We need a slim, round robot vacuum cleaner for one of the big appliance brands, who will sell it under their own name, about 60,000 a year. We sit down with them again every year, so I don't want us stuck with a bought part that only one maker can supply. Their buyers live in flats with hard floors, low rugs and pets. Hair wound round moving parts is the brand's main reason for returns, so treat that as a requirement.

It has to get under sofas: no taller than 85 mm, no more than 330 mm across (bristles that stick out don't count) and no heavier than 2.2 kg. It should reach dirt 35 mm beyond its own edge along skirting boards, drive at 0.2 m/s or more in orderly lanes rather than at random, and cross 5 mm door strips. It must not fall down stairs, and it must notice when it touches furniture. Suction is 1300 Pa. It draws 25 W while cleaning and runs for 75 minutes on a 14.4 V supply, like the rest of their cordless range. The owner takes the dirt container out and empties it without tools; it holds at least 400 ml, or 0.2 kg of dirt.

The brand already has the dock, the infrared remote and the magnetic boundary tape, so we work with those as they are. The dock gives 19 V and 0.6 A through two sprung contacts, 76 mm apart. They touch the underside 51.5 mm behind the robot's nose, 7 mm above the floor, and the dock sends out coded infrared beams to be found by. Our service people must be able to change the battery without opening the whole machine.

## Design

**What the brief comes down to**

25 W for 1.25 h is 31 Wh. I plan for 1.9 kg, or 18.6 N. With the centre of mass about 30 mm ahead of the axle (an estimate), a front caster carries a quarter, 4.7 N, and each drive wheel 7.0 N, or about 8.5 N with 0.2 kg of dirt in the bin. The hard cases are a 5 mm door strip, a stair edge at full speed, and hair.

**Decisions**

1. **No roller brush.** Two side brushes sweep dirt to a fixed suction mouth, trailed by a soft U-shaped scraper that narrows from 110 to 70 mm.
   - A driven roller is the obvious alternative, but it winds up hair and needs a third brush motor. The blower takes 15 W, the wheel motors 7.2 W and the brush motors 3.5 W at rated load, 25.7 W together. Another 5 W makes 31 W, and a 36 Wh pack then lasts 1.17 h.
   - Each brush reaches about 76 mm from an axis 114 mm off centre, so it sweeps 40 mm past the 150 mm rim.

2. **Nothing on the roof.** The fullest stack is the battery with the main board, start key and button above it: 74 mm from the floor. Even a 15 mm laser turret would make 89 mm. Lanes are run from a gyroscope and wheel counts instead.

3. **Battery ahead, blower in the middle, bin behind.** Four 18650 cells lie two by two, 70 × 37 × 37 mm. Laid in one row they would take twice the floor area, to save height that the 85 mm limit doesn't ask for. The pack gives 14.4 V × 2.5 Ah = 36 Wh.

4. **The wheel's gearbox is its suspension arm.** It pivots about the motor's axis, so the motor only turns through 22° and its lead flexes little. A vertical slide would carry the motor and lead through the whole drop and need guides beside the tyre.
   - Drop: 48 mm × sin 22° = 18 mm. A switch reports a lifted robot only near the end, so rug edges don't trip it.
   - The spring pulls with about 7.3 N at 30.5 mm, which gives 7.3 × 30.5 / 48 = 4.6 N at the tyre when up, and roughly half that at full drop. In steady driving the robot's weight therefore keeps the arm on its upper stop. A forward pull of more than about 3 N per wheel lifts the body off it.
   - Speed: 5200 rpm / 68.6 × π × 64 mm = 0.25 m/s.
   - Torque: a tyre slips at 7.0 N × 0.7 × 0.032 m = 0.16 N m. The drive gives 0.12 N m continuously and 0.5 N m at peak, so it can always spin the tyre.
   - At that peak the last gear pair carries 0.5 / 0.014 = 36 N on 4.2 mm of face at module 0.8, about 35 MPa at the tooth root. Acetal and nylon stand that briefly.
   - A 5 mm steel axle runs in an oiled bronze bush.

5. **Brush drives share the wheels' first gears.** Pinion and first gear are the same parts in all four drives. Two stages, 23.5:1, turn a brush at 191 rpm. At 0.25 m/s one of its three tufts passes every 26 mm of travel. The drive gives 0.03 N m, or 0.4 N at the tuft's tip, and 1.6 N at peak.

6. **Hair has to stay out of the drives' and rollers' bearings.** The gearboxes are closed, a disc covers most of the open side of each wheel hub, and a felt washer sits on each brush shaft. With bare ends, the caster's roller and the small roller under the bin would leave gaps of 0.6 and 1 mm beside them, through which hair reaches their pins. A 1 mm felt washer on the pin therefore closes each end of both.

7. **A caster with a sloping prow.** Its ribs ride up a strip before the 16 mm roller meets it. The roller then needs 4.7 N × 7.2 / 3.5 = 9.7 N of push, and the tyres grip with 14 N × 0.7 = 9.8 N. That is too close to rely on, but the moving robot brings 0.06 J and lifting the caster 5 mm takes 0.024 J.

8. **The bin slides out to the rear.** Air passes a rubber flap, the dirt room, then mesh, sponge and pleated filter in the lid, so the filter comes out with the dirt. Foam gaskets seal both ports and push the bin back with about 10 N (estimate). A sprung latch holds against that, and 0.8 mm of overtravel lets it click home.

9. **A floating bumper round the front half.** It moves 4 mm. Two sprung levers push it forward with just under 2 N together and carry flags into optical switches. Slanted stops centre it.

10. **Looking down, ahead and for the dock.** Three cliff sensors sit at radius 132 mm. After reversing, the caster's contact point lies only 20 mm behind the front one. Braking from 0.25 m/s at half grip, 4.9 N, takes 12 mm, which leaves about 30 ms to react. Three obstacle sensors and the dock's receivers look through a dark window in the bumper, and two Hall sensors find the tape. The remote's receiver sits under the clear start button.

11. **Charging.** Two nickel-plated brass pads meet the dock's contacts. The charger holds 0.5 A and 16.8 V without help from the controller. The main switch cuts the battery from every drive.

**How the pieces are made at 60,000 a year**

- Shells, ducts, wheel gearboxes and wheel hubs: injection-moulded ABS, with 1.6 to 2 mm main walls, 0.6° of draft and 3.5° where mould halves shut on each other. The brush gearboxes are nylon, in which their acetal shafts can run.
- Bin, lid and sensor windows: moulded polycarbonate, for clear or tinted parts and for springy catches.
- Gears: moulded acetal against nylon, so unlike plastics mesh. No gate lies on a running face.
- Tyres: TPU moulded onto the hubs. Four slides form the tread; towards their edges its soft blocks have to bend as they draw.
- Axles and caster stem: cold-headed steel. Bushes: sintered bronze. Charging pads: stamped. Springs: coiled wire.
- Seals, felt, mesh and sponge: die-cut.
- Bought: 370 and 500 can motors, blower, battery pack, filter, switches, pins, clips and screws.

**Cables**

All leads end in sockets on the main board, most of them along its edges. The dock's and beacon's plugs have an empty middle pole, so they can't go into a brush's or a sensor's socket. Each wheel motor's lead has a loop for the swing.

**Assembly**

1. Build the wheel modules, brush drives, caster, blower, bin and top shell on the bench. The wheel is pressed on while an anvil backs the axle, so the gear cover goes on last.
2. Fit charging pads, cliff sensors, tape boards and caster to the chassis.
3. Lay in the wheel modules, screw down their carriers, then add switches and springs.
4. Add brush drives, inlet duct and blower.
5. Add bumper levers, forward sensors, main switch and main board; plug in the leads.
6. Fit the gaskets, slide in the bin, plug in the key board's lead, and close the top shell with ten screws from below.
7. Add bumper and its lower strip, scraper, battery and brushes.

For service, the battery comes out through a hatch with two screws, and its lead is long enough for the pack to come out before it is unplugged inside the box. A brush comes off with one screw.

**Check against the brief**

- Height 85 mm: met, 74 mm.
- Diameter 330 mm: met, 300 mm over the rubber strip.
- Mass 2.2 kg: not shown yet. 1.9 kg is the plan; the pieces' masses must be added up, and the robot weighed.
- Reach 35 mm past the edge: missed in part. Diagonally ahead it is about 40 mm, but straight out to the side, along a skirting board, only about 15 mm. With axes 88.5 mm to the side, the brushes need 150 + 35 − 88.5 = 96.5 mm of reach there, or axes further out; caster and wheels are in the way, so the layout must be worked out again.
- Speed 0.2 m/s: met at 14.4 V, with 0.25 m/s. At 12 V it would be 0.21 m/s in proportion, but a loaded motor slows by more than that; to be tested on a nearly flat pack.
- Orderly lanes: to be tested; slipping wheels upset the count.
- 5 mm strips: to be tested, slowly and from rest, and in the creep after reversing, which brings only 0.5 × 1.9 × 0.1² = 0.01 J of the 0.024 J that lifts the caster. The caster asks the tyres for a grip of 9.7 / 14 = 0.69, and the drive wheels need 17.2 / 27 = 0.64 on the strip's edge, against the 0.7 assumed; the scraper and the roller under the bin have to climb it too. This is the tightest margin, too thin to rely on: unless the tests show more grip, the caster needs a larger roller.
- Stairs: to be tested, above all just after reversing. No sensor looks down at the rear, so the controller lets the robot back only over floor it has just crossed, or off the dock, which the manual tells the owner to stand well away from stairs. After reversing, the controller holds it to 0.1 m/s for as far as the caster takes to swing round, a distance still to be measured: braking then takes 2 mm and leaves 180 ms.
- Touch: missed in part. The levers sense knocks up to about 60° off the nose, not those square on the flank. Each end of the bumper needs a switch that a sideways push works.
- Suction 1300 Pa: the blower's rating; to be tested at the mouth, where duct and filter losses count.
- 25 W: to be tested. All motors at rated load draw 25.7 W, plus the electronics. That is too much, but the wheels' rated load is 0.12 / 0.032 = 3.8 N of push each, more than steady driving should take. If the average over hard floors and low rugs still passes 25 W, the blower must give its 1300 Pa on less power; slowing it would cost suction.
- 75 minutes: 36 Wh allows 28.8 W on average; to be tested, since the supply stops at about 12 V.
- 14.4 V: met.
- Bin 400 ml and 0.2 kg: about 460 ml estimated; to be measured. Emptied without tools: met.
- Hair: to be tested, above all at the caster's roller and the one under the bin, where it can still catch round the felt, and at the caster's stem, which has no washer and which hair can reach through the 1 mm gap round the caster. Cleaning under a brush takes a screwdriver. That stays open: the brand must be asked whether its owners can be expected to use one. If not, the brush needs a catch that lets go by hand but can't fall off.
- Low rugs: pick-up and driving to be tested, since no roller works the pile.
- Dock: contact positions met, with pads 76 mm apart, 150 − 98.5 = 51.5 mm behind the nose and 7 mm above the floor. Charging takes 0.5 × 16.8 / 19 = 0.44 A of the 0.6 A, before losses and electronics; the total is to be measured. Docking, remote and tape to be tested.
- Battery change: met.
- More than one source: missed for now on blower and filter, whose sizes need a second maker, and on the main board's charger, converter and motor driver chips. Motors, cells and switches are common types. The controller and gyroscope aren't chosen yet and need a second source as well. The board must also take another maker's chips, and blower and filter need their second maker before moulds are cut.

The model that follows doesn't have the brushes' missing reach, the switches at the bumper's ends, a second make of blower, filter and chips or, if the tests or the brand's answer call for them, a thriftier blower, a larger caster roller and brushes that come off by hand. I won't release it until all of them are settled.

design.py (build123d, millimetres) builds the pieces and their assembly, and ends with product, the parts list, where each made piece names the folder of its shop programs. Its other words: bodies: what moves as one, the first standing still; joins: how the copies of a body hold; joints: a tree, each at 0 in the pose drawn; stops: copies that meet at the end of a range; couples: gears, screws, belts and cables; followers: pushed along until they touch; rolls: how it runs on the floor; springs: their two ends; cables: drawn only; order: each copy with the way it comes from, and how far; show: about six seconds of the product at work; along: threaded on before the wire is fixed; limbs: a latch, tab or flap that bends as part of its piece; yearly: how many are made in a year; spec: the ratings, loads, sizes and flows of such a product; drives: what moves each axis; tools: tool points with their payload. Part 1 of 4:

FILE: design.py
"""Slim round robot vacuum with a direct suction inlet. It stands on its wheels; the front is -y."""

import functools
import math

from build123d import *


# Mouldings
WALL, THIN_WALL = 2.0, 1.6
BLEND, THIN_BLEND = WALL / 2, THIN_WALL / 2  # inside corners
CORNER_R, THIN_CORNER_R = 1.6, 1.2  # upright corners, round which those blends run
SEAT_CHAMFER = 0.6  # on a piece that sits in a blended corner
GATE_RELIEF = 0.5  # room for what is left of a neighbour's gate
DRAFT, BOSS_DRAFT = 0.6, 1.0
LEAN = math.tan(math.radians(DRAFT))
SHUT_OFF = 3.5  # lean of the edges along which a mould's halves shut on each other
SHUT_LEAN = math.tan(math.radians(SHUT_OFF))
SMALL_PILOT, SMALL_CLEAR, SMALL_BOSS = 1.75, 2.5, 5.0  # for 2.2 mm tapping screws
LARGE_PILOT, LARGE_CLEAR, LARGE_BOSS = 2.3, 3.2, 6.4  # for 2.9 mm tapping screws
LEAD_IN, SPIGOT_DRAFT = 0.3, 8.0

# Body
BODY_R, FRONT_R, HEIGHT = 149.0, 139.0, 74.0
BELLY_Z, LEDGE_Z, SEAM_Z, ROOF_Z, DECK_Z = 9.0, 16.0, 34.0, 70.0, 72.0  # heights
FLOOR_Z = BELLY_Z + WALL
EDGE_R = 3.0
RAMP_R, STEP_R, STEP_Z = 119.0, 127.5, 13.0
SHOULDER, SHOULDER_SLOPE = (148.5, 13.0), 0.32
TOWERS = [(52, -121), (-52, -121), (100.5, -57), (-100.5, -57), (132, 13.5), (-132, 13.5), (105, 81.5), (-105, 81.5), (57, 20.5), (-65, 16)]
TOWER_D, TOWER_BORE, TOWER_Z, POST_D = 9.4, 6.7, 56.0, 6.0
LABEL = (-78.2, -52.0, 23.2, 42.8)
LABEL_GROOVE, LABEL_DEPTH = 1.5, 4.0
LEDGE_POCKETS = [30.5, -30.5, 66.8, -66.8]
DECK_R, COVER_R = 133.5, 133.0
COVER_PEGS = [(60, 0), (-60, 0)]
VENT_W, VENT_Z, VENT_PITCH, VENT_GROUPS = 2.2, (39.0, 58.0), 4.6, ((22.0, 8), (80.0, 4))  # the first slot's y and the number of slots

# Bumper
BUMPER_R, BUMPER_Z, BUMPER_TRAVEL, BUMPER_GAP = 148.5, 15.7, 4.0, 7.3
BUMPER_BOSS_Z, BUMPER_NOTCH_R = 25.0, 8.5
BUMPER_SCREWS = [(37, -136), (92, -108), (142.5, -11.5)]
STRIP_T, STRIP_INNER_R, STRIP_INNER_Y, STRIP_BRUSH_R = 3.0, 134.4, 2.0, 27.5
RUBBER_R, RUBBER_END_Y = 150.0, -5.0
RUBBER_Z, WINDOW_Z, WINDOW_ANGLE = (22.0, 31.0), (37.5, 61.5), 50.0
STOP_Y = BUMPER_SCREWS[2][1] + SMALL_BOSS / 2 + BUMPER_TRAVEL
STOP_T, STOP_X, STOP_SLANT = 1.6, 143.5, 30.0
LEVER_AT, LEVER_Z, LEVER_T, LEVER_PIN = (22.0, -122.0), 35.0, 3.0, 4.4
NOSE_X, NOSE_R, LEVER_TAIL, LEVER_HOOK = 40.0, 2.5, 23.5, 11.0
NOSE_Y = -math.sqrt((BUMPER_R - WALL - NOSE_R) ** 2 - NOSE_X**2)
LEVER_SPRING_X, LEVER_SPRING_Z, HOOK_D = 47.0, 41.0, 2.4

# Sensors
CLIFF_R, CLIFF_ANGLES, CLIFF_WINDOW = 131.8, (0.0, 76.2, -76.2), (20.5, 5.0)
CLIFF_RECESS, CLIFF_RECESS_R, CLIFF_TAB = 27.0, 124.8, 4.0
CLIFF_BOARD_Z, CLIFF_TAB_ROOT = 26.0, 4.9
SMALL_BOARD_T, EYE_BOARD, EYE_PITCH, EYE_PEGS = 1.2, (22.0, 7.0), 12.0, 18.4
OBSTACLE_R, OBSTACLE_ANGLES, OBSTACLE_Z = 129.0, (0.0, 33.0, -33.0), 45.0
HOOD_W, HOOD_T, HOOD_L, EYE_HOOD_H, BEACON_HOOD_H = 26.4, 1.4, 13.3, 8.6, 14.4
BEACON_BOARD, RECEIVER_AT, BEACON_LEADS_Y = (22.0, 13.4), (3.7, -1.8), 4.9
BEACON_Z = OBSTACLE_Z + (EYE_HOOD_H + BEACON_HOOD_H) / 2
STAND_TOPS = (BEACON_Z + BEACON_HOOD_H / 2, *[OBSTACLE_Z + EYE_HOOD_H / 2] * 2)
TAPE_AT, TAPE_Z, TAPE_BOARD, TAPE_SCREW = (35.5, -118.5), 19.5, (16.0, 10.0), 4.5

# Caster
CASTER_Y, CASTER_D, CASTER_SOCKET, CASTER_TRAIL = -105.5, 34.0, 36.0, 6.5
CASTER_ROLLER_D, CASTER_ROLLER_W = 16.0, 15.0
ROLLER_FELT_T = 1.0  # washers that keep hair off the pins of this roller and the bin's
CASTER_HUB_X = CASTER_ROLLER_W / 2 + 0.3 - ROLLER_FELT_T  # the roller's hub ends here, at its washer
STEM_D, STEM_SEAT_Z, STEM_TOP_Z, STEM_PLAY = 4.0, 26.0, 48.0, 0.5

# Charging pads
PAD_AT, PAD, PAD_HOLDER = (38.0, -98.5), (20.5, 15.5), (27.0, 22.0)
PAD_Z, PAD_T, PAD_SEAT_Z, PAD_SCREW_Z, PAD_TAIL = 7.0, 0.5, 9.5, 19.0, 10.0
PAD_LEG, PAD_TAIL_W = 2.4, 4.0

# Battery: four 18650 cells, two by two
HATCH_Y, HATCH, HATCH_SCREWS, HATCH_EAR_R = -63.6, (80.0, 41.0), 86.0, 5.3
PACK, PACK_X, BOX, BOX_ROOF_Z = (70.0, 37.0, 37.0), -2.5, (77.0, 38.6), 49.4
HATCH_PIP, HATCH_BOSS_Z = (35.5, HATCH_Y), FLOOR_Z + 1.4  # the cover's gate lies beside the battery

# Gears: module, teeth of the pinion, teeth of the wheel, profile shift
FIRST, SECOND, THIRD = (0.5, 10, 48, 0.4), (0.5, 10, 49, 0.4), (0.8, 12, 35, 0.3)
BACKLASH, PIN_D, PIN_BORE, PIN_SEAT = 0.08, 2.0, 2.1, 2.02
FIRST_AT = FIRST[0] * (FIRST[1] + FIRST[2]) / 2
SECOND_AT = FIRST_AT + SECOND[0] * (SECOND[1] + SECOND[2]) / 2
ARM = SECOND_AT + THIRD[0] * (THIRD[1] + THIRD[2]) / 2
MOTOR_SCREWS, MOTOR_BOSS, MOTOR_SHAFT, PINION_GAP = 17.0, 6.5, 7.0, 1.9  # face of a 370 or 500 can motor
PINION_W, PINION_L = 3.7, 6.1
FIRST_GEAR_L, SECOND_GEAR_L, AXLE_GEAR_L = 7.2, 8.25, 5.1
SECOND_TEETH_Z, AXLE_TEETH_Z = (0.25, 3.45), (0.25, 4.45)
GATE_R = 3.3  # the gears' gates lie off their thrust faces

# Wheels and swing arms
WHEEL_D, TYRE_W, WHEEL_X, AXLE_Y, TREADS = 64.0, 15.0, 94.0, 18.0, 28
HUB_R, TREAD_DEPTH, TREAD_DRAFT, TREAD_TIE = 29.0, 1.2, 6.0, 1.2
AXLE_Z, PIVOT_Y = WHEEL_D / 2, AXLE_Y - ARM
GEARBOX_X, GEARBOX_W, GEARBOX_R, DUST_DISC_R = 103.0, 16.0, (14.4, 16.8), 24.0
GEARBOX_SCREWS = [(34.5, -17.3), (67.0, 0.0), (34.5, 17.3), (-12.0, 12.0)]
GEARBOX_BOSS = 6.8
GEARBOX_PILOTS, GEARBOX_SPIGOT = GEARBOX_SCREWS[1::2], (4.0, 1.4)
GEAR_LEVELS = (PINION_GAP, 5.35, 8.95)
AXLE_D, AXLE_HEX, AXLE_HEAD, BUSH, BUSH_FLAT = 5.0, 4.2, 7.0, (9.0, 10.0), 0.45
AXLE_HEAD_H, AXLE_CROWN = 4.2, (3.1, 0.6)
HUB_DISH, AXLE_TIP_D, CLIP_GROOVE = 2.4, 4.0, (3.2, 0.65)  # the groove takes a DIN 6799 clip
ARMATURES = ((15.6, 17.0), (22.0, 7.0))  # wheel and brush motor
BUSH_Z = GEAR_LEVELS[2] - 0.15 - BUSH[1]
AXLE_NECK, HUB_FACE = BUSH_Z - 2.2, WHEEL_X - TYRE_W / 2 + HUB_DISH - GEARBOX_X
WHEEL_MOTOR, SLEEVE_D, TRUNNION_D = (24.4, 30.8), 27.8, 8.0
WELL_X, WELL_Y, WELL_STEP = (85.0, 120.5), (-21.0, 52.0), (106.0, 40.0)
WELL_FRONT, CARRIER_ROOF_Z = -46.4, 53.2
CARRIER_SCREWS = [(76.6, -6.0), (76.6, 49.0), (129.0, -6.0), (129.0, 30.0)]
CARRIER_PILOTS, CARRIER_SPIGOT, CARRIER_EAR = CARRIER_SCREWS[::2], (4.4, 0.9), 3.0
DROP, LUG_W, LUG_T, LUG_H, SPRING_POST_Y = 22.0, 7.0, 3.5, 30.5, 39.0
LUG_X = GEARBOX_X + GEARBOX_W / 2 + LUG_T / 2
DROP_SWITCH_AT, DROP_SWITCH_PEGS, FINGER_T, FINGER_H = (101.4, -25.0), 6.5, 3.0, 28.5
DROP_LEVER_AT, DROP_LEVER_FACE, DROP_LEVER_SWING = (8.6, 4.9), 5.55, 20.0
FINGER_Y = DROP_SWITCH_AT[1] - DROP_LEVER_FACE - 0.1

# Side brushes
BRUSH_AT, BRUSH_ANGLE, BRUSH_R, BRUSH_HUB_R, BRUSH_ARM_R = (88.5, -72.5), 200.0, 77.0, 13.0, 27.5
DISH_R, DISH_FLAT_R, COLLAR_R, TUFT = 36.0, 17.0, 15.2, (3.8, 2.0)
BRUSH_DROOP, BRUSH_APEX_Z, TUFT_BEND = 10.0, 10.45, 4.1  # the arms point into the floor, which bends the tufts up
BRUSH_CASE_R, BRUSH_CASE_Z, BRUSH_LID_Z, BRUSH_MOTOR = 14.7, 19.2, 29.2, (32.0, 19.5)
BRUSH_GEAR_Z, BRUSH_GEAR_W, BRUSH_JOURNAL_Z = BRUSH_CASE_Z + 2.8, 3.2, BRUSH_LID_Z + 1.6
BRUSH_EARS = [(18.0, 17.8), (18.0, -17.8), (-17.8, 0.0)]
BRUSH_SHAFT_D, BRUSH_HEX, BRUSH_SPIGOT, BRUSH_DRIVE_Z = 6.0, 5.0, 10.0, (8.8, 13.4)

# Inlet and scraper
SCRAPER_OUTER = [(55, -9), (62.3, -1.7, 5), (46.7, 15.3), (42, 47.4, 11)]
SCRAPER_INNER = [(55, -9), (37.3, 11.5), (34.8, 35.8)]
SCRAPER_SCREWS = [(55.5, -1.3), (-55.5, -1.3), (42.6, 13), (-42.6, 13), (37.2, 41), (-37.2, 41), (0, 43)]
SCRAPER_Z, LIP_T, LIP_Z = (4.0, 7.0), 1.3, 0.7
SCRAPER_RAMP, LIP_START = (5.2, 2.5), 4.0  # length and rise of the ramps at its tips
SILL_WEB_Y, CHASSIS_GATE_Y = 47.3, 38.8
INLET_RAMP = [(15.5, BELLY_Z), (30.5, 19.0)]
DUCT_HALF, DUCT_SCREW, INLET_PORT, OUTLET_PORT = 39.3, (46.5, 51.0), (34.0, 22.0, 35.0), (38.0, 57.5, 65.5)

# Blower and ducts
FAN_AT, FAN_ANGLE, FAN_Z, FAN_H, FAN_R, FAN_INTAKE = (0.0, -6.0), 163.0, 32.0, 20.0, 31.0, 30.0
FAN_OUTLET, FAN_EARS, FAN_EAR_R, FAN_POST, GROMMET = (35.0, 22.0), (37.0, 147.0, 252.0), 36.0, (4.4, 35.2), (9.0, 6.4)
EXHAUST_L, EXHAUST_FLARE, SILENCER_T = 25.0, 14.0, 6.0
FAN_DUCT_Z, FAN_DUCT_RIM_Z, FAN_DUCT_END, FAN_DUCT_SCREWS = 54.0, 69.0, 55.65, [(24, 44), (-24, 44), (0, 32)]
GASKET_T, ROOF_SEAL_T, LID_SEAL_T, FILTER_SEAL_T = 3.0, 1.5, 2.2, 3.0  # foam, squeezed by a quarter to a third
OUTLET_GASKET_T, PORT_GASKET_W, INLET_BEAD = 4.0, 3.3, 0.9  # soft sponge of 15 kPa on narrow lips: the ports push the bin back with about 10 N

# Bin
BIN_Y, BIN_HALF, BIN_SLOPE, BIN_CORNER_Y, BIN_R = 62.3, 78.2, 0.17, 112.8, 149.7
WING_R, WING_ANGLE, BIN_RAMP_Y = 147.4, 46.3, 108.0
BIN_TRAVEL, BIN_OVERTRAVEL, LID_SWING = 170.0, 0.8, 159.0
BIN_RAMP_SLOPE, BIN_BLEND_R, BIN_SEAM_X, DIMPLE_AT, SCOOP_Y = 0.12, 141.0, 58.0, (38.5, 122.8), 118.5
BIN_RIM_Z, LID_Z, LID_TOP_Z, LID_RIB_X, BAY_WALL = 52.2, 53.8, 67.2, 52.0, (57.1, 59.9)
RAIL_X, RAIL_Z, RAIL_END = 80.6, (12.0, 14.5), 100.5
RAIL_NOSE, GROOVE_FLARE_Y, GROOVE_FLARE = (3.0, 1.5), 88.0, 0.25  # lead-ins
GROOVE_END = RAIL_END + BIN_OVERTRAVEL + 0.2
NOTCH, HINGE_X = (58.5, 77.0), 65.5
HINGE_AT, KNUCKLE_R, HINGE_PIN, LID_LUG_W, LID_LUG_PITCH = (63.1, 56.3), 2.6, 10.0, 4.0, 7.8
HINGE_PIN_X, HINGE_BORE = HINGE_X - HINGE_PIN / 2, PIN_D + 0.25
TAB_X, TAB_Y, TAB, TAB_END_Z = 86.8, 104.5, (10.0, 1.6), 40.5  # the lid's catches
BARB_Z, BARB_W, BARB, TAB_BEND = 43.5, 4.6, 0.7, 6.0
TRENCH_Y, TRENCH_W, TRENCH_Z = 85.5, 11.0, 56.2  # the filter cover's hooks lie off its middle, so that it fits one way only
CLIP_X, CLIP_Z, CLIP, CLIP_BARB = 45.2, 59.2, (TRENCH_W - 0.2, 1.2), 0.5
LATCH_HALF, LATCH_Y, LATCH_SLOPE, LATCH_STEM_Y = 21.0, 127.5, 0.21, 138.5
SHELF_Z, LATCH_Z, LATCH_TRAVEL, TONGUE = 24.0, 41.0, 3.0, (14.0, 4.8, 71.8)
LATCH_TOP_Z, LATCH_PLAY, FINGER_HALF, KEEPER_Y = 68.2, 0.2, 16.5, 132.8
REAR_ROLLER_AT, REAR_ROLLER_D, REAR_ROLLER_W = (104.6, 6.3), 9.4, 7.4
FILTER, FILTER_Y, FILTER_SEAT_Z = (84.0, 40.0), 90.0, 44.0
MESH_FRAME_T, MESH_T, SPONGE_T, FILTER_T, FILTER_INSET = 2.0, 0.3, 4.0, 8.0, 2.0
FILTER_Z = FILTER_SEAT_Z + MESH_FRAME_T + MESH_T + SPONGE_T
FLAP, FLAP_Z = (74.0, 21.0, 0.5), 20.0

# Boards and switches
BOARD, BOARD_Y, BOARD_Z, BOARD_T = (116.0, 62.0), -75.0, 55.0, 1.6
BOARD_SCREWS = [(34, -57), (-34, -57), (34, -78), (-34, -78)]
BOARD_RESTS = [(9, -96), (-9, -96)]
BUTTON_Y, BUTTON_D, BUTTON_ARM = -75.0, 22.0, 26.0
KEY_HEIGHT, KEY_GAP, KEY_TRAVEL, BATTERY_SOCKET = 2.1, 0.4, 0.25, (35.2, -67.5)
KEY_BOARD, KEY_BOARD_Z, KEY_SCREWS, KEY_SOCKET_X = (44.0, 28.0), 62.4, 35.0, -10.0
BOARD_HOLE, PEG_HOLE, EYE_LEADS, TAPE_LEADS = 2.7, 1.5, 2.1, (5.8, 2.8)
SWITCH_ANGLE, SWITCH_R, SWITCH_Z, SWITCH_BODY = 27.0, 143.0, 41.0, (13.4, 8.4)

ARC = "arc"
CUT, KEEP = Mode.SUBTRACT, Mode.INTERSECT
SIDES = (1, -1)
OUTSIDE, INSIDE = 1, -1
FLIP, ALONG_X, ALONG_Y, FACING_FRONT = Rot(180, 0, 0), Rot(0, 90, 0), Rot(-90, 0, 0), Rot(90, 0, 0)


# Sketches


def outline(*corners):
    """A closed outline. (x, y, r) rounds a corner; (x, y, ARC) lies on an arc between its neighbours."""
    with BuildSketch() as sketch:
        with BuildLine():
            for a, b, c in zip(corners, corners[1:] + corners[:1], corners[2:] + corners[:2]):
                if ARC in b:
                    ThreePointArc(a[:2], b[:2], c[:2])
                elif ARC not in a:
                    Line(a[:2], b[:2])
        make_face()
        for x, y, r in (c for c in corners if len(c) == 3 and ARC not in c and c[2]):
            fillet(sketch.vertices().sort_by_distance((x, y, 0))[0], r)
    return sketch.sketch


def mirrored(points):
    """The same points left of the middle, in reverse order."""
    return [(-p[0], *p[1:]) for p in reversed(points)]


def both(points):
    return [(side * x, y) for side in SIDES for x, y in points]


def pair(sketch):
    return sketch + sketch.mirror(Plane.YZ)


def rect(x0, x1, y0, y1, r=0):
    return outline((x0, y0, r), (x1, y0, r), (x1, y1, r), (x0, y1, r))


def plate(w, h, r=0, at=(0, 0)):
    return rect(at[0] - w / 2, at[0] + w / 2, at[1] - h / 2, at[1] + h / 2, r)


def disc(d, *places):
    with BuildSketch() as sketch:
        with Locations(*(places or [(0, 0)])):
            Circle(d / 2)
    return sketch.sketch


def obround(length, width, at=(0, 0)):
    with BuildSketch() as sketch:
        with Locations(at):
            SlotOverall(length, width)
    return sketch.sketch


def hexagon(flats):
    with BuildSketch() as sketch:
        RegularPolygon(flats / 2, 6, major_radius=False)
    return sketch.sketch


def polar(r, degrees):
    return (r * math.cos(math.radians(degrees)), r * math.sin(math.radians(degrees)))


def rounded(sketch, r):
    """The sketch with its outer corners rounded."""
    with BuildSketch() as soft:
        add(sketch)
        offset(amount=-r, kind=Kind.INTERSECTION)
        offset(amount=r)
    return soft.sketch


def belt(r0, r1, span):
    """Two circles, span apart along x, and their tangents."""
    a = math.degrees(math.acos((r0 - r1) / span))
    (x0, y0), (x1, y1) = polar(r0, a), polar(r1, a)
    return outline((x0, y0), (-r0, 0, ARC), (x0, -y0), (span + x1, -y1), (span + r1, 0, ARC), (span + x1, y1))


def sector(r0, r1, middle, half):
    a, b = middle - half, middle + half
    return outline(polar(r0, a), polar(r1, a), (*polar(r1, middle), ARC), polar(r1, b), polar(r0, b), (*polar(r0, middle), ARC))


def gear(module, teeth, shift, turn=0.0):
    """Spur gear of 20 degrees; a tooth points along x, or turn pitches from it."""
    pressure, pitch = math.radians(20), module * teeth / 2
    base, root = pitch * math.cos(pressure), pitch - module * (1.25 - shift)
    tip = pitch + module * (shift + (0.9 if shift > 0 else 1))
    thick = module * (math.pi / 2 + 2 * shift * math.tan(pressure)) - BACKLASH / 2

    def half(r):
        a = math.acos(min(base / r, 1))
        return math.degrees(thick / (2 * pitch) + math.tan(pressure) - pressure - math.tan(a) + a)

    low = max(base, root)
    flank = [(root,)] * (root < base) + [(low,), ((low + tip) / 2, ARC), (tip,)]
    corners = []
    for k in range(teeth):
        middle = (k + turn) * 360 / teeth
        corners += [(*polar(r, middle - half(r)), *arc) for r, *arc in flank]
        corners += [(*polar(r, middle + half(r)), *arc) for r, *arc in reversed(flank)]
    return outline(*corners)


# Features


def drafted(sketch, z0, z1, taper=DRAFT, on=Plane.XY):
    """The sketch at z0 drawn out to z1, its sides leaning in by taper degrees."""
    neutral = Plane((0, 0, z0), z_dir=(0, 0, z1 - z0))
    solids = []
    for face in sketch.faces():
        solid = Solid.extrude(face.moved(Pos(0, 0, z0)), (0, 0, z1 - z0))
        if taper:
            solid = solid.draft([f for f in solid.faces() if f.bounding_box().size.Z > 0.01], neutral, taper)
        solids.append(solid.moved(on.location))
    return solids


def pad(sketch, z0, z1, taper=DRAFT, on=Plane.XY, mode=Mode.ADD):
    add(drafted(sketch, z0, z1, taper, on), mode=mode)


def pocket(sketch, z0, z1, taper=DRAFT, on=Plane.XY):
    pad(sketch, z0, z1, taper, on, CUT)


def hole(d, z0, z1, *places):
    pocket(disc(d, *places), z0, z1, 0)


def pilot(d, mouth, floor, *places):
    """A tapping screw's hole: drafted, and of its size halfway down."""
    pocket(disc(d + abs(mouth - floor) * LEAN, *places), mouth, floor)


def lead_in(d, mouth, way, *places, size=LEAD_IN, on=Plane.XY):
    """A chamfer at the mouth of a hole that runs up (1) or down (-1) from it."""
    pocket(disc(d + 2 * size + 0.2, *places), mouth - 0.1 * way, mouth + (size + 0.1) * way, 45, on)


def sharp_edges(shape, way):
    """Its inside or its outside corners."""
    sides = {}
    for face in shape.faces():
        for edge in face.edges():
            sides.setdefault(edge, []).append((face, edge))
    meetings = (found for found in sides.values() if len(found) == 2)
    return [edge for (a, edge), (b, _) in meetings if way * a.normal_at(edge @ 0.5).cross(b.normal_at(edge @ 0.5)).dot(edge % 0.5) > 0.6]


def blend(part, radius, where, way=INSIDE):
    """Rounds the corners whose middles lie where: a piece's inside ones, or the outside ones of a room that is cut from it."""
    fillet([edge for edge in sharp_edges(part.part, way) if where(edge @ 0.5)], radius)


def level(*heights):
    return lambda point: any(abs(point.Z - z) < 0.01 for z in heights)


def across(profile, x0, x1, mode=Mode.ADD):
    """A side profile (y, z), drawn out along x."""
    pad(profile, x0, x1, 0, Plane.YZ, mode)


def spun(*corners, angle=360.0, start=0.0):
    """A profile (r, z) revolved about z."""
    face = outline(*corners).faces()[0].moved(Plane.XZ.location).rotate(Axis.Z, start)
    return Solid.revolve(face, angle, Axis.Z)


def turned(*corners, angle=360.0, start=0.0, mode=Mode.ADD):
    add(spun(*corners, angle=angle, start=start), mode=mode)


def foot(r, z, way=1, radius=BLEND):
    """The blend round a boss of radius r, which stands up (1) or hangs down (-1) from height z."""
    return spun((r - 0.2, z), (r + radius, z), (r + radius * (1 - math.sqrt(0.5)), z + way * radius * (1 - math.sqrt(0.5)), ARC), (r, z + way * radius), (r - 0.2, z + way * radius))


def rim(r, angle):
    """A place at radius r, angle degrees from straight ahead; its -y points outward."""
    return Rot(0, 0, angle) * Pos(0, -r)


def leaning(y, z, forward=1):
    """A drafted wall across the robot, whose face passes through y at height z."""
    return Pos(0, y + forward * z * LEAN) * Rot(forward * DRAFT, 0, 0) * FACING_FRONT


def spread(sketch, places):
    return Sketch([f for place in places for f in sketch.moved(place).faces()])


def spots(place, points):
    return [tuple((place * Pos(*p)).position)[:2] for p in points]


# Places of the modules

CLIFFS = [rim(CLIFF_R, angle) for angle in CLIFF_ANGLES]
OBSTACLES = [rim(OBSTACLE_R, angle) for angle in OBSTACLE_ANGLES]
ARMS = [Plane((side * GEARBOX_X, PIVOT_Y, AXLE_Z), x_dir=(0, 1, 0), z_dir=(side, 0, 0)).location for side in SIDES]
BRUSHES = [Pos(*BRUSH_AT) * Rot(0, 0, BRUSH_ANGLE), Pos(-BRUSH_AT[0], BRUSH_AT[1]) * Rot(0, 0, 180 - BRUSH_ANGLE)]
FAN = Pos(*FAN_AT) * Rot(0, 0, FAN_ANGLE)
FAN_SCREWS = spots(FAN, [polar(FAN_EAR_R, angle) for angle in FAN_EARS])
BRUSH_SCREWS = [p for place in BRUSHES for p in spots(place, BRUSH_EARS)]
SWITCH = rim(SWITCH_R, 90 + SWITCH_ANGLE)
TAPE_SCREWS = both([(TAPE_AT[0] - TAPE_SCREW, TAPE_AT[1])])
HATCH_EARS = both([(HATCH_SCREWS / 2, HATCH_Y)])
KEY_BOSSES = both([(KEY_SCREWS / 2, BUTTON_Y)])

# Sockets on the main board's edges: x and y of the mouth, the way it faces, and its JST series and poles
EDGE_X, FRONT_EDGE, REAR_EDGE = BOARD[0] / 2, BOARD_Y - BOARD[1] / 2, BOARD_Y + BOARD[1] / 2
SOCKETS = {f"{hand} {name}": (side * EDGE_X, y, (side, 0), kind, poles) for hand, side in zip(("right", "left"), SIDES)
           for name, y, kind, poles in (("wheel", -54, "PH", 6), ("drop", -66.5, "ZH", 2), ("brush", -75.5, "PH", 2), ("cliff", -85.5, "ZH", 4), ("obstacle", -97, "ZH", 4))}
SOCKETS |= {name: (x, FRONT_EDGE, (0, -1), kind, poles)
            for name, x, kind, poles in (("right tape", 38, "ZH", 3), ("left tape", -38, "ZH", 3), ("front cliff", 11.5, "ZH", 4), ("front obstacle", -11.5, "ZH", 4),
                                         ("beacon", 0, "ZH", 5), ("dock", 28.8, "PH", 3))}
SOCKETS |= {name: (x, REAR_EDGE, (0, 1), kind, poles) for name, x, kind, poles in (("switch", 25.5, "XH", 2), ("fan", -42, "PH", 4), ("key", -23, "ZH", 5))}
KEYED = ("dock", "beacon")  # an empty middle pole keeps these plugs out of the brushes' and the eyes' sockets
FLAG_AT = (LEVER_AT[0], LEVER_AT[1] + LEVER_TAIL)


# Chassis


def ahead(gap):
    """All that lies ahead of the body's shoulders, less a gap."""
    x, y = SHOULDER
    edge = [(100, y - gap + (100 - x) * SHOULDER_SLOPE), (170, y - gap + (170 - x) * SHOULDER_SLOPE), (170, -170)]
    return outline(*edge, *mirrored(edge))


def bay_side(y, grow):
    return (BIN_HALF + 0.3 + grow + (y - BIN_Y) * BIN_SLOPE, y)


def bay_heel(grow):
    x, y = bay_side(BIN_CORNER_Y - 0.8 - 0.9 * grow, grow)
    return [(x, y), (x + 24, y + 10), (x + 24, 175)]


def bay(grow, front=BAY_WALL[1] - 0.3):
    """The bin's bay, open to the rear."""
    edge = [bay_side(front, grow), *bay_heel(grow)]
    return outline(*edge, *mirrored(edge))


def bay_mouth(grow):
    """What lies behind the bay's two heels."""
    (x, y), *rear = bay_heel(grow)
    edge = [(x - 12, y - 5), *rear]
    return outline(*edge, *mirrored(edge))


def chassis_mouth(top):
    """Above the rails the heels lean forward, behind the bin's wings."""
    return drafted(bay_mouth(0), RAIL_Z[0], top, -SHUT_OFF)


def wing_recess(grow):
    return sector(WING_R - 0.6 - grow, 165, 90, WING_ANGLE + 0.4 + 0.4 * grow)


def well(grow, front):
    (x0, x1), (step_x, step_y) = WELL_X, WELL_STEP
    rear = step_y + grow + (1.3 if front == WELL_FRONT else 0)
    corners = [(x0 - grow, front - grow), (x1 + grow, front - grow), (x1 + grow, rear), (step_x + grow, rear), (step_x + grow, WELL_Y[1] + grow), (x0 - grow, WELL_Y[1] + grow)]
    return outline(*[(*c, 1) for c in corners])


def hatch(grow):
    ears = obround(HATCH_SCREWS + 2 * (HATCH_EAR_R + grow), 2 * (HATCH_EAR_R + grow), (0, HATCH_Y))
    return plate(HATCH[0] + 2 * grow, HATCH[1] + 2 * grow, 2.5 + grow, (0, HATCH_Y)) + ears


def label_frame(grow):
    x0, x1, y0, y1 = LABEL
    inner = LABEL_GROOVE + grow
    return rect(x0 - grow, x1 + grow, y0 - grow, y1 + grow, 2 + grow) - rect(x0 + inner, x1 - inner, y0 + inner, y1 - inner, 0.8)


def ledge_pockets(grow):
    return spread(sector(STEP_R + 0.4 - grow, STEP_R + 7 + grow, -90, 3.2 + 0.44 * grow), [Rot(0, 0, angle) for angle in LEDGE_POCKETS])


def floor_ribs():
    """They tie the wheel wells, the battery box and the bay together."""
    return (rect(-WELL_X[0] + 1, WELL_X[0] - 1, -14.6, -13.4) + pair(rect(9.4, 10.6, HATCH_Y + BOX[1] / 2 + 1, -14)) + pair(rect(69.4, 70.6, -14, 18))
            + pair(rect(104.4, 105.6, WELL_Y[1] + 1, 104)) + pair(rect(83.4, 130, 80.9, 82.1)))


def carrier_ties(length, width, shift, shape=plate):
    """From each screw of the right carrier toward its well."""
    return spread(shape(length, width), [Pos(x + (shift if x < WHEEL_X else -shift), y) for x, y in CARRIER_SCREWS])


def scraper_gap(grow=0.0):
    """The room between the scraper's arms, run out to the front."""
    (x0, y0), (x1, y1), (x2, y2) = SCRAPER_INNER
    edge = [(x0 + (x0 - x1) / 2 + 1.3 * grow, y0 + (y0 - y1) / 2), (x1 + grow, y1 + 0.35 * grow), (x2 + 0.9 * grow, y2 + grow)]
    return outline(*edge, *mirrored(edge))


def scraper_plan():
    return outline(*SCRAPER_OUTER, *mirrored(SCRAPER_OUTER))


@functools.cache
def hull(inset, top):
    """The chassis as a solid, inset from its skin."""
    z, ledge, lean = BELLY_Z + inset, LEDGE_Z + inset, 1.5 * LEAN
    rise = (STEP_Z - BELLY_Z) / (STEP_R - RAMP_R)
    without, within = THIN_BLEND * (inset == 0), BLEND * (inset == WALL)  # the blends in its skin and in its lining
    with BuildPart() as part:
        turned((0, z), (BODY_R - inset - (SEAM_Z - z) * lean, z, EDGE_R - inset), (BODY_R - inset + (top - SEAM_Z) * lean, top), (0, top), start=90)
        with BuildPart(mode=CUT):  # ramp, step and ledge, under which the bumper slides
            turned((RAMP_R - 4, z - 4 * rise), (STEP_R - inset, STEP_Z + inset * (1 - rise), within), (STEP_R - inset + 0.1, ledge, without),
                   (FRONT_R - inset - (SEAM_Z - ledge) * lean, ledge, within), (FRONT_R - inset + (top + 1 - SEAM_Z) * lean, top + 1), (165, top + 1), (165, 0), (RAMP_R - 4, 0), start=90)
            pad(ahead(-inset - 0.5), 0, top + 1, 1, mode=KEEP)
        with Locations(*BRUSHES):  # dishes round the brushes
            turned((0, ledge), (DISH_FLAT_R, ledge), ((DISH_FLAT_R + DISH_R) / 2 + 1, ledge - 2.3, ARC), (DISH_R + 1.2, z - 1), (0, z - 1), mode=CUT)
        with BuildPart(mode=CUT) as room:  # recesses under the cliff sensors
            pad(spread(plate(CLIFF_RECESS + 2 * inset, 8, THIN_CORNER_R, (0, CLIFF_R - CLIFF_RECESS_R + inset - 4)), CLIFFS), BELLY_Z, ledge, 1)
            if without:
                blend(room, without, level(ledge), OUTSIDE)
        pocket(disc(2 * (BUMPER_NOTCH_R + inset), *both(BUMPER_SCREWS[:2])), LEDGE_Z - 1, top + 1)
        pocket(wing_recess(inset + 0.3), BELLY_Z - 1, top + 1)
        pocket(bay(1.1 * inset, BAY_WALL[1] - 0.3 - 0.8 * inset), BELLY_Z - 1, top + 1, DRAFT if inset else -DRAFT)
        add(drafted(bay_mouth(1.45 * inset), BELLY_Z - 1, top + 1) if inset else chassis_mouth(top + 1), mode=CUT)
    return part.part


def sensor_stand(top):
    """Two slotted posts, which take the sensors' hoods from above."""
    with BuildPart() as part:
        pad(pair(rect(HOOD_W / 2 - 1.2, HOOD_W / 2 + 1.5, -2, 2)), top, BELLY_Z, -DRAFT)
        pocket(plate(HOOD_W + 0.2, HOOD_T + 0.1), OBSTACLE_Z - EYE_HOOD_H / 2, top + 1, -DRAFT)
        pocket(plate(HOOD_W + 0.2, HOOD_T + 0.1), top - 0.6, top + 0.1, -40)
    return part.part


def stop_face(x, gap=0.0):
    """The bumper's forward stops slant like a V, so that its springs centre it."""
    return (x, STOP_Y + STOP_T + gap + (STOP_X - x) * math.tan(math.radians(STOP_SLANT)))


def lead_window():
    """The main board's battery socket hangs through here, within reach of the hatch."""
    return drafted(plate(10, 11.6, 1, (BATTERY_SOCKET[0] + 2, BATTERY_SOCKET[1])), 42, BOX_ROOF_Z + 2.5, -SHUT_OFF)


def inlet_flanks(grow):
    """The cheeks of the ramp and the sill lean in, and the inlet duct's walls with them."""
    return drafted(rect(-DUCT_HALF - grow, DUCT_HALF + grow, 0, 70), BELLY_Z, INLET_PORT[2] + 5, SHUT_OFF)


def inlet_mouth():
    (y0, z0), (y1, z1) = INLET_RAMP
    with BuildPart() as part:
        pad(scraper_gap(0.1), SCRAPER_Z[1] - 1, z1 + 6)
        across(outline((y0 - 3, z0 - 2), (y1, z1), (y1 + 0.2, z1 + 6), (40, z1 + 6), (40, 5), (y0 - 3, 5)), -50, 50, KEEP)
    return part.part


def port(size, grow=0.0):
    half, z0, z1 = size
    return rect(-half - grow, half + grow, z0 - grow, z1 + grow, 1 + grow)


@functools.cache
def make_chassis():
    hook_y = LEVER_AT[1] + LEVER_HOOK
    (y0, z0), (y1, z1) = INLET_RAMP
    sill_y, sill_z, wall_y = SCRAPER_INNER[2][1], INLET_PORT[1], BAY_WALL[0] + 1
    stands = [sensor_stand(top).moved(place) for top, place in zip(STAND_TOPS, OBSTACLES)]
    with BuildPart() as part:
        add(hull(0, SEAM_Z))
        blend(part, THIN_BLEND, lambda p: 0 < p.Y < SHOULDER[1] and p.Z > STEP_Z)
        pocket(ahead(-3.3) - disc(2 * STEP_R - 2), BELLY_Z - 1, BELLY_Z + 2.2, 45)  # bevel of the shoulders
        with BuildPart():  # plinths of the charging pads
            with BuildSketch(Plane.XY.offset(PAD_Z)):
                add(plate(PAD_HOLDER[0] + 2.4, PAD_HOLDER[1] + 2.4, 2.5, PAD_AT))
            with BuildSketch(Plane.XY.offset(STEP_Z - 0.5)):
                add(outline((18.5, -124.5, 4), (56.5, -113, 4), (56.5, -82, 4), (18.5, -82, 4)))
            loft()
            mirror(about=Plane.YZ)
        with BuildPart():  # bead above the scraper
            pad(scraper_plan(), SCRAPER_Z[1], BELLY_Z + 0.3, -60)
            pocket(scraper_gap(0.3), SCRAPER_Z[1] - 1, FLOOR_Z, 0)
        with BuildPart(mode=CUT) as room:
            add(hull(WALL, SEAM_Z + 1))
            blend(room, BLEND, lambda p: p.Y > 0 and LEDGE_Z < p.Z < SEAM_Z, OUTSIDE)
            blend(room, THIN_BLEND, lambda p: p.Z < SEAM_Z and math.dist((abs(p.X), p.Y), BRUSH_AT) > DISH_R, OUTSIDE)

        with BuildPart() as fittings:  # all that stands on the floor
            pad(disc(2 * BODY_R + 10), BELLY_Z, FLOOR_Z, 0)
            pad(pair(well(1.95, WELL_FRONT)), AXLE_Z, BELLY_Z, -DRAFT)
            pad(disc(LARGE_BOSS, *both(CARRIER_SCREWS)), AXLE_Z, BELLY_Z, -DRAFT)
            pad(disc(TOWER_D, *TOWERS), BELLY_Z, TOWER_Z + 1.5)
            pad(plate(BOX[0] + 3.6, BOX[1] + 3.6, 3, (0, HATCH_Y)), BELLY_Z, BOX_ROOF_Z + 1.8)
            pad(hatch(2), BELLY_Z, FLOOR_Z + 3)
            pad(disc(SMALL_BOSS, *BOARD_SCREWS), BOARD_Z, BOX_ROOF_Z + 1, -DRAFT)
            pad(disc(CASTER_SOCKET + 3.8, (0, CASTER_Y)), BELLY_Z, STEM_SEAT_Z + 2.4)
            pad(disc(2 * STEM_D, (0, CASTER_Y)), STEM_TOP_Z, STEM_SEAT_Z, -DRAFT)
            pad(spread(rect(-11, 11, 0, 1.5), [SWITCH]), SWITCH_Z + SWITCH_BODY[1] / 2, BELLY_Z, -DRAFT)
            blend(fittings, BLEND, level(FLOOR_Z, STEM_SEAT_Z + 2.4, BOX_ROOF_Z + 1.8))
            pocket(pair(well(0.35, WELL_FRONT)), AXLE_Z, BELLY_Z)
            pad(disc(CARRIER_SPIGOT[0], *both(CARRIER_PILOTS)), AXLE_Z, AXLE_Z + CARRIER_SPIGOT[1], SPIGOT_DRAFT)
            pad(pair(carrier_ties(5, 1.2, 5)), AXLE_Z, BELLY_Z, -DRAFT)
            pad(spread(rect(-2.9, 2.9, -7, 0), [rim(math.hypot(x, y), math.degrees(math.atan2(x, -y))) for x, y in TOWERS[:2]]), BELLY_Z, SEAM_Z)
            pad(obround(HATCH_SCREWS + SMALL_BOSS, SMALL_BOSS, (0, HATCH_Y)), 20, BELLY_Z, -DRAFT)
            pad(label_frame(1.4), BELLY_Z, BELLY_Z + LABEL_DEPTH + 1.6)
            pad(ledge_pockets(1.6), LEDGE_Z, LEDGE_Z + WALL + 1.4, 0)
            pad(floor_ribs(), FLOOR_Z + 5, BELLY_Z, -DRAFT)
            pad(disc(3.2, *BOARD_RESTS), BOARD_Z, STEM_SEAT_Z, -DRAFT)
            pad(disc(SMALL_BOSS, *BRUSH_SCREWS), BRUSH_LID_Z - 1.8, BELLY_Z, -DRAFT)
            pad(disc(FAN_POST[0], *FAN_SCREWS), FAN_POST[1], BELLY_Z, -DRAFT)
            pad(spread(plate(7.4, 1.2) + plate(1.2, 7.4), [Pos(*p) * Rot(0, 0, 45) for p in FAN_SCREWS]), FAN_Z - 1.5, BELLY_Z, -DRAFT)
            pad(disc(SMALL_BOSS, *both([DUCT_SCREW])), FLOOR_Z + 5, BELLY_Z, -DRAFT)
            pad(disc(SMALL_BOSS, *TAPE_SCREWS), TAPE_Z, BELLY_Z, -DRAFT)
            pad(pair(plate(12, 1.4, 0, (TAPE_AT[0] + 1, TAPE_AT[1] + TAPE_BOARD[1] / 2 + 0.8))), TAPE_Z + 1.5, BELLY_Z, -DRAFT)
            pad(disc(SMALL_BOSS + 3, *both([PAD_AT])), PAD_SCREW_Z, BELLY_Z, -DRAFT)
            pad(disc(4.6, *SCRAPER_SCREWS[:4]), FLOOR_Z + 3.2, BELLY_Z, -DRAFT)
            pad(disc(LEVER_PIN, *both([LEVER_AT])), LEVER_Z + LEVER_T + 0.2, BELLY_Z, -DRAFT)
            pad(pair(plate(7, 1.2, 0, LEVER_AT) + plate(1.2, 7, 0, LEVER_AT)), LEVER_Z, BELLY_Z, -DRAFT)
            pad(disc(3.6, *both([(LEVER_SPRING_X, hook_y)])), LEVER_SPRING_Z - 2.2, BELLY_Z, -DRAFT)
            pad(disc(HOOK_D, *both([(LEVER_SPRING_X, hook_y)])), LEVER_SPRING_Z + 3, LEVER_Z, -DRAFT)
            pad(spread(pair(rect(EYE_PITCH / 2 - 0.6, EYE_PITCH / 2 + 0.6, -7, -3.55)), CLIFFS), LEDGE_Z + 7, LEDGE_Z, -DRAFT)
            add([foot(LARGE_BOSS / 2 + 0.1, LEDGE_Z + WALL).moved(Pos(p)) for p in both(CARRIER_SCREWS[2:3])] + stands)
            add(hull(WALL / 2, ROOF_Z), mode=KEEP)
        blend(part, THIN_BLEND, lambda p: abs(p.Y - WELL_FRONT) < 2.5 and WHEEL_X < abs(p.X) < WELL_STEP[0])  # where the wells stand on the dishes
        blend(part, THIN_BLEND, lambda p: level(LEDGE_Z + WALL)(p) and abs(math.hypot(p.X, p.Y - CASTER_Y) - CASTER_SOCKET / 2) < WALL and abs(p.X) < 1)

        # front wall of the bay, its sill and the bin's rails
        pad(rect(-BIN_HALF - 1, BIN_HALF + 1, *BAY_WALL), BELLY_Z, FAN_DUCT_RIM_Z)
        pad(rect(-BIN_HALF - 1, BIN_HALF + 1, BAY_WALL[1] - 1, BIN_Y + 0.4 - BIN_OVERTRAVEL), BELLY_Z, RAIL_Z[0] + 0.5, 0)
        blend(part, BLEND, lambda p: math.dist((abs(p.X), p.Y), bay_side(BAY_WALL[1], 0)) < 0.5 and LEDGE_Z < p.Z < SEAM_Z)
        rail_x = BIN_HALF + 1.3 + (RAIL_END - BIN_Y) * BIN_SLOPE
        with BuildPart():
            pad(pair(outline((RAIL_X, 72), (RAIL_X + 0.6, 72), (rail_x, RAIL_END), (RAIL_X, RAIL_END, 1))), *RAIL_Z, 0)
            across(outline((RAIL_END - RAIL_NOSE[0], RAIL_Z[1]), (RAIL_END, RAIL_Z[1] - RAIL_NOSE[1]), (RAIL_END, RAIL_Z[1])), -100, 100, CUT)
        pad(pair(outline((FRONT_R - 1.5, STOP_Y), (STOP_X, STOP_Y), stop_face(STOP_X), stop_face(FRONT_R - 1.5))), LEDGE_Z, SEAM_Z, -DRAFT)  # the bumper's stops

        # inlet: a ramp ahead of the throat, a sill behind it
        with BuildPart():
            across(outline((y0 - 2.1, z0 + 1), (y1, z1 + 2.4), (y1, z1), (y1 + (z1 - z0 - 1) * SHUT_LEAN, z0 + 1)), -45, 45)
            across(outline((sill_y, z0), (sill_y, z0 + 1), (sill_y + 5, 15), (wall_y, sill_z), (wall_y, sill_z - 2.2), (SILL_WEB_Y, sill_z - 6.7), (SILL_WEB_Y, z0)), -45, 45)
            add(inlet_flanks(0.1), mode=KEEP)
        add(inlet_mouth(), mode=CUT)
        pocket(pair(outline((3.6, 38.2), (33.5, 38.2), (33.5, 45.4), (3.6, 45.4))), SCRAPER_Z[1], FLOOR_Z - 0.4)  # coring above the scraper
        for size in (INLET_PORT, OUTLET_PORT):
            pocket(port(size), -BIN_Y, -BAY_WALL[0] + 0.2, 0, Plane.XZ)
        pocket(rect(-DUCT_HALF - 0.6, DUCT_HALF + 0.6, FLOOR_Z, sill_z - 2.2), -BIN_Y - 1, -BAY_WALL[0] + 0.2, 0, Plane.XZ)

        with Locations(*BRUSHES):  # collars round the brush hubs
            turned((COLLAR_R - 1.2, LEDGE_Z + 0.5), (COLLAR_R - 1.1, LEDGE_Z - 2.4), (COLLAR_R - 0.1, LEDGE_Z - 2.4), (COLLAR_R, LEDGE_Z + 0.5))

        with BuildPart(mode=CUT) as room:  # wheel wells, battery box and caster socket
            pad(plate(*BOX, CORNER_R, (0, HATCH_Y)), BELLY_Z, BOX_ROOF_Z)
            blend(room, BLEND, level(BOX_ROOF_Z), OUTSIDE)
            pad(pair(well(0, WELL_Y[0])), BELLY_Z - 1, LEDGE_Z - 2, 0)
            pad(hatch(0.2), BELLY_Z - 1, FLOOR_Z, 0)
            pad(disc(9.6, *HATCH_EARS), BELLY_Z, HATCH_BOSS_Z, 0)
            for end in SIDES:  # ribs keep the battery off its lead
                pocket(rect(PACK_X + PACK[0] / 2 + 0.6, BOX[0] / 2 + 1, -0.55, 0.55).moved(Pos(0, HATCH_Y + 12 * end)), FLOOR_Z + 1, BOX_ROOF_Z + 1, -DRAFT)
            pocket(disc(SMALL_BOSS, *BOARD_SCREWS), BOX_ROOF_Z - 0.9, BOX_ROOF_Z + 1, -10)
            add(lead_window())
            with Locations((0, CASTER_Y)):
                turned((0, 5), (CASTER_SOCKET / 2 + 0.05, 5), (CASTER_SOCKET / 2 - 0.2, STEM_SEAT_Z + 0.5, BLEND), (STEM_D, STEM_SEAT_Z + 0.5), (STEM_D, STEM_SEAT_Z),
                       (STEM_D / 2 + 0.4, STEM_SEAT_Z), (STEM_D / 2 + 0.1, STEM_SEAT_Z + 0.4), (STEM_D / 2 + 0.1, STEM_TOP_Z + 1), (0, STEM_TOP_Z + 1))
            pad(disc(BRUSH_SPIGOT + 0.4, *both([BRUSH_AT])), LEDGE_Z - 1, LEDGE_Z + 3, 0)

            # seats of the charging pads, cliff windows and the label's frame
            with BuildPart() as seats:
                pad(pair(plate(*PAD_HOLDER, 1.5, PAD_AT)), PAD_Z - 1, PAD_SEAT_Z, 0)
                pad(ledge_pockets(0), LEDGE_Z - 1, LEDGE_Z + 1.6, 0)
                blend(seats, THIN_BLEND, level(PAD_SEAT_Z, LEDGE_Z + 1.6), OUTSIDE)
            pad(disc(SMALL_BOSS + 0.3, *both([PAD_AT])), PAD_SCREW_Z, PAD_Z, -DRAFT)
            pad(spread(pair(plate(2, 6, 0.5, ((PAD[0] - PAD_T) / 2, 0))), [Pos(*p) for p in both([PAD_AT])]), PAD_Z, FLOOR_Z + 1, 0)
            pad(spread(obround(*CLIFF_WINDOW) + rect(-CLIFF_TAB / 2, CLIFF_TAB / 2, 0, 4.55), CLIFFS), LEDGE_Z - 1, LEDGE_Z + 3, 0)
            pad(label_frame(0), BELLY_Z, BELLY_Z + LABEL_DEPTH)
            with Locations(*TOWERS):
                turned((0, 5), (TOWER_BORE / 2 + 0.04, 5), (TOWER_BORE / 2 - 0.45, TOWER_Z - WALL), (LARGE_CLEAR / 2, TOWER_Z - WALL), (LARGE_CLEAR / 2, TOWER_Z),
                       (3.05, TOWER_Z), (3.25, TOWER_Z + 2), (0, TOWER_Z + 2))

        with BuildPart(mode=CUT):  # saddles of the swing arms, the switch's notch and the pilot holes
            for side in SIDES:
                across(disc(SLEEVE_D + 0.3, (PIVOT_Y, AXLE_Z)), side * (WELL_X[0] - 3), side * (WELL_X[0] + 1))
                across(disc(TRUNNION_D + 0.3, (PIVOT_Y, AXLE_Z)), side * (WELL_X[1] - 1), side * (WELL_X[1] + 3))
            pad(spread(plate(SWITCH_BODY[0] + 0.1, 6), [SWITCH]), SWITCH_Z - SWITCH_BODY[1] / 2, SWITCH_Z + 6, -DRAFT)
            for x, y in both(CARRIER_SCREWS):
                on_ledge = math.hypot(x, y) > RAMP_R and y < SHOULDER[1]
                pad(disc(LARGE_PILOT + 0.1, (x, y)), AXLE_Z + 1, LEDGE_Z + WALL if on_ledge else FLOOR_Z)
            for mouth, floor, places in ((BOARD_Z, BOX_ROOF_Z + 0.1, BOARD_SCREWS), (BRUSH_LID_Z, LEDGE_Z + 3, BRUSH_SCREWS), (FAN_POST[1], LEDGE_Z + 2, FAN_SCREWS),
                                         (FLOOR_Z + 5, FLOOR_Z - 0.3, both([DUCT_SCREW])), (TAPE_Z, STEP_Z, TAPE_SCREWS), (LEVER_Z + 4, LEVER_Z - 10, both([LEVER_AT])),
                                         (FLOOR_Z, 18.5, HATCH_EARS), (SCRAPER_Z[1], FLOOR_Z + 2, SCRAPER_SCREWS)):
                pad(disc(SMALL_PILOT + 0.08, *places), mouth, floor)
    return part.part


def make_battery_cover():
    with BuildPart() as part:
        pad(hatch(-0.1), BELLY_Z, FLOOR_Z, 0)
        pad(disc(9, *HATCH_EARS) + disc(2.5, HATCH_PIP), BELLY_Z + 1, HATCH_BOSS_Z, 0)
        pocket(disc(6.4, *HATCH_EARS), BELLY_Z, FLOOR_Z, 3)
        hole(SMALL_CLEAR, BELLY_Z, FLOOR_Z + 2, *HATCH_EARS)
    return part.part


def make_battery_pad():
    with BuildPart() as part:
        pad(plate(44, 22, 3), 0, 2, 0)
    return part.part


def lip_seat():
    return scraper_gap(LIP_T) & rect(-70, 70, SCRAPER_INNER[0][1] + LIP_START, 60)


def scraper_relief():
    """Room for the stub of the chassis' sprue."""
    return drafted(rect(-3, 3, CHASSIS_GATE_Y - 6, CHASSIS_GATE_Y + 2.4, 1), SCRAPER_Z[1], SCRAPER_Z[1] - GATE_RELIEF, 0)


@functools.cache
def make_scraper_frame():
    (z0, z1), (run, rise), tip = SCRAPER_Z, SCRAPER_RAMP, SCRAPER_INNER[0][1]
    with BuildPart() as part:
        pad(scraper_plan() - scraper_gap(), z0, z1, 0)
        across(outline((tip - run, z0 + 2 * rise), (tip + run, z0), (tip - run, z0)), -70, 70, CUT)  # its tips ride up over a sill
        pocket(lip_seat(), z0, z0 + 1.5, 0)
        add(scraper_relief(), mode=CUT)
        hole(4.8, z0, z0 + 1.8, *SCRAPER_SCREWS)
        hole(SMALL_CLEAR, z0, z1, *SCRAPER_SCREWS)
    return part.part

def make_scraper_lip():
    (_, tip), (_, knee), _ = SCRAPER_INNER
    with BuildPart() as part:
        pad((scraper_plan() - scraper_gap()) & lip_seat(), SCRAPER_Z[0] + 1.5, LIP_Z, 0)
        across(outline((tip + LIP_START, 4.6), (tip + 2 * LIP_START, 2.3), (knee - 1, LIP_Z), (knee - 1, 0), (tip + LIP_START, 0)), -70, 70, CUT)  # sills and tufts pass under its tips
    return part.part


def make_pad_holder():
    with BuildPart() as part:
        pad(plate(PAD_HOLDER[0] - 0.5, PAD_HOLDER[1] - 2 * GATE_RELIEF, 1.3), PAD_Z, PAD_SEAT_Z, 0)
        chamfer(part.faces().sort_by(Axis.Z)[-1].edges(), SEAT_CHAMFER)
        pocket(plate(PAD[0] + 0.5, PAD[1] + 0.5, 0.3), PAD_Z, PAD_Z + PAD_T, 0)
        pocket(plate(PAD[0] + 0.5, PAD[1] + 0.5, 0.3) - plate(PAD[0] - 2.6, PAD[1] + 1), PAD_Z, PAD_SEAT_Z, 0)
        pad(disc(SMALL_BOSS), PAD_SCREW_Z, PAD_SEAT_Z, -DRAFT)
        pilot(SMALL_PILOT, PAD_SCREW_Z, PAD_Z + 2)
    return part.part


def make_charging_pad():
    half = PAD[0] / 2
    edge = [(half, 0, 2 * PAD_T), (half, PAD_TAIL), (half - PAD_T, PAD_TAIL), (half - PAD_T, PAD_T, PAD_T)]
    with BuildPart() as part:
        pad(outline(*edge, *mirrored(edge)), -PAD[1] / 2, PAD[1] / 2, 0, Plane.XZ)
        across(pair(rect(PAD_TAIL_W / 2, PAD[1], PAD_LEG, PAD_TAIL + 1, 0.5)), -PAD[0], PAD[0], CUT)  # solder tails
        across(disc(1.4, (0, PAD_TAIL - 2)), -PAD[0], PAD[0], CUT)
    return part.part


def make_cliff_window():
    with BuildPart() as part:
        pad(obround(CLIFF_WINDOW[0] - 0.2, CLIFF_WINDOW[1] - 0.2), LEDGE_Z + 0.2, LEDGE_Z + WALL, 0)
        pad(obround(CLIFF_WINDOW[0] + 2, CLIFF_WINDOW[1] + 0.4), LEDGE_Z + WALL, LEDGE_Z + WALL + 1, 0)
    return part.part


def eye_clearings():
    """Blind pockets for an eye board's solder joints, with a light barrier between emitter and receiver."""
    return pair(rect(0.5, EYE_PITCH / 2, -2.1, 2.1, 0.5))


def make_cliff_holder():
    eyes, seat, top = both([(EYE_PITCH / 2, 0)]), LEDGE_Z + WALL + 1, CLIFF_BOARD_Z
    with BuildPart() as part:  # two light wells and a snap tab
        pad(obround(EYE_BOARD[0], EYE_BOARD[1] + 0.2), top, top - 1.4, BOSS_DRAFT)
        pad(disc(7, *eyes), top - 1, seat, BOSS_DRAFT)
        pad(plate(EYE_PITCH, 6.4), top - 1, top - 2.4, BOSS_DRAFT)
        pad(disc(1.4, *both([(EYE_PEGS / 2, 0)])), top, top + 1.6, 0)
        with BuildPart():
            across(outline((3, top), (4.35, top), (4.5, LEDGE_Z), (5.25, LEDGE_Z), (5.25, LEDGE_Z - 0.4), (4.4, LEDGE_Z - 1.8), (3.35, LEDGE_Z - 1.8)), -CLIFF_TAB, CLIFF_TAB)
            pad(plate(CLIFF_TAB_ROOT, 14), top, LEDGE_Z - 2, SHUT_OFF, mode=KEEP)
        pocket(disc(4.7, *eyes), top, seat, BOSS_DRAFT)
        pocket(eye_clearings(), top, top - 1.4, BOSS_DRAFT)
    return part.part


def hood_flange(height):
    """It slides into a stand; the board sits on its back, on two pegs."""
    pad(plate(HOOD_W, height, 0.6), 0, HOOD_T, 0)
    pad(disc(1.4, *both([(EYE_PEGS / 2, 0)])), 0, -1.6, 0)


def make_eye_hood():
    eyes = both([(EYE_PITCH / 2, 0)])
    with BuildPart() as part:  # two black tubes reach out to the window, so that its glint misses the receiver
        hood_flange(EYE_HOOD_H)
        pad(disc(7.6, *eyes), 0, HOOD_L)
        pad(plate(EYE_PITCH, 6.6), 0, HOOD_T + 1.2)
        pocket(disc(4.9, *eyes), 0, HOOD_L)
        pocket(eye_clearings(), 0, HOOD_T, BOSS_DRAFT)
    return part.part


def make_beacon_hood():
    x, y = RECEIVER_AT
    with BuildPart() as part:  # a fin shades each receiver from the other's side: each sees from 15 degrees across the middle to 45 outward
        hood_flange(BEACON_HOOD_H)
        pad(plate(2 * x + 9.2, 10.6, 0.6, (0, y)), 0, HOOD_L)
        pocket(pair(plate(5.9, 7.8, 0.4, RECEIVER_AT)), 0, HOOD_L, -DRAFT)
        pocket(pair(plate(8, 7.8 + 8 * LEAN, 0, (x + 4, y))), 4, HOOD_L, -DRAFT)
        pocket(plate(17, 2, 0.5, (0, BEACON_LEADS_Y)), 0, HOOD_T, 0)
    return part.part


# Top shell


@functools.cache
def cap(inset, bottom):
    """The top shell as a solid, inset from its skin."""
    z, step, lean = DECK_Z - inset, ROOF_Z - 0.3 - inset, 1.5 * LEAN
    without = 0.6 * (inset == 0)  # the blend in its skin stays under the bumper's flange
    with BuildPart() as part:
        turned((0, z), (BODY_R - inset - (z - SEAM_Z) * lean, z, EDGE_R - inset), (BODY_R - inset + (SEAM_Z - bottom) * lean, bottom), (0, bottom), start=90)
        with BuildPart(mode=CUT):  # the bumper slides on this step
            turned((DECK_R - inset - 0.1, HEIGHT), (DECK_R - inset, step, without), (FRONT_R - inset - 0.1, step), (FRONT_R - inset + 0.5, bottom - 1), (165, bottom - 1), (165, HEIGHT), start=90)
            pad(ahead(-inset), bottom - 1, HEIGHT, -1, mode=KEEP)
        pocket(wing_recess(inset), bottom - 1, HEIGHT, -DRAFT)
    return part.part


def shell_notches():
    """Open at the seam: the bay with room for the lid's catches, the switch's window, and the ways of the sensors and levers."""
    levers = [rim(FRONT_R - 1, side * math.degrees(math.atan2(NOSE_X - 2, -NOSE_Y))) for side in SIDES]
    front, *eyes = [rim(FRONT_R - 1, angle) for angle in OBSTACLE_ANGLES]
    notches = [(bay_mouth(1), ROOF_Z), (spread(plate(16.5, 5, 0, (0, SWITCH_R - BODY_R + 1)), [SWITCH]), SWITCH_Z + 6.5),
               (spread(plate(20, 7), levers), LEVER_Z + 5), (spread(plate(22, 7), eyes), OBSTACLE_Z + 6), (spread(plate(34, 8), [front]), BEACON_Z + 5)]
    with BuildPart() as room:
        pad(rounded(bay(1.2, BAY_WALL[1] - 4) + catch_rooms(0), THIN_CORNER_R), SEAM_Z - 0.5, ROOF_Z)
        blend(room, THIN_BLEND, level(ROOF_Z), OUTSIDE)
    return [room.part] + [solid for plan, top in notches for solid in drafted(plan, top, SEAM_Z - 0.5, -SHUT_OFF)]


def catch_rooms(wall):
    return pair(rect(BIN_HALF, TAB_X + TAB[1] + 2 + wall, TAB_Y - TAB[0] / 2 - 2 - wall, BIN_CORNER_Y + 0.5 - 1.4 * wall))
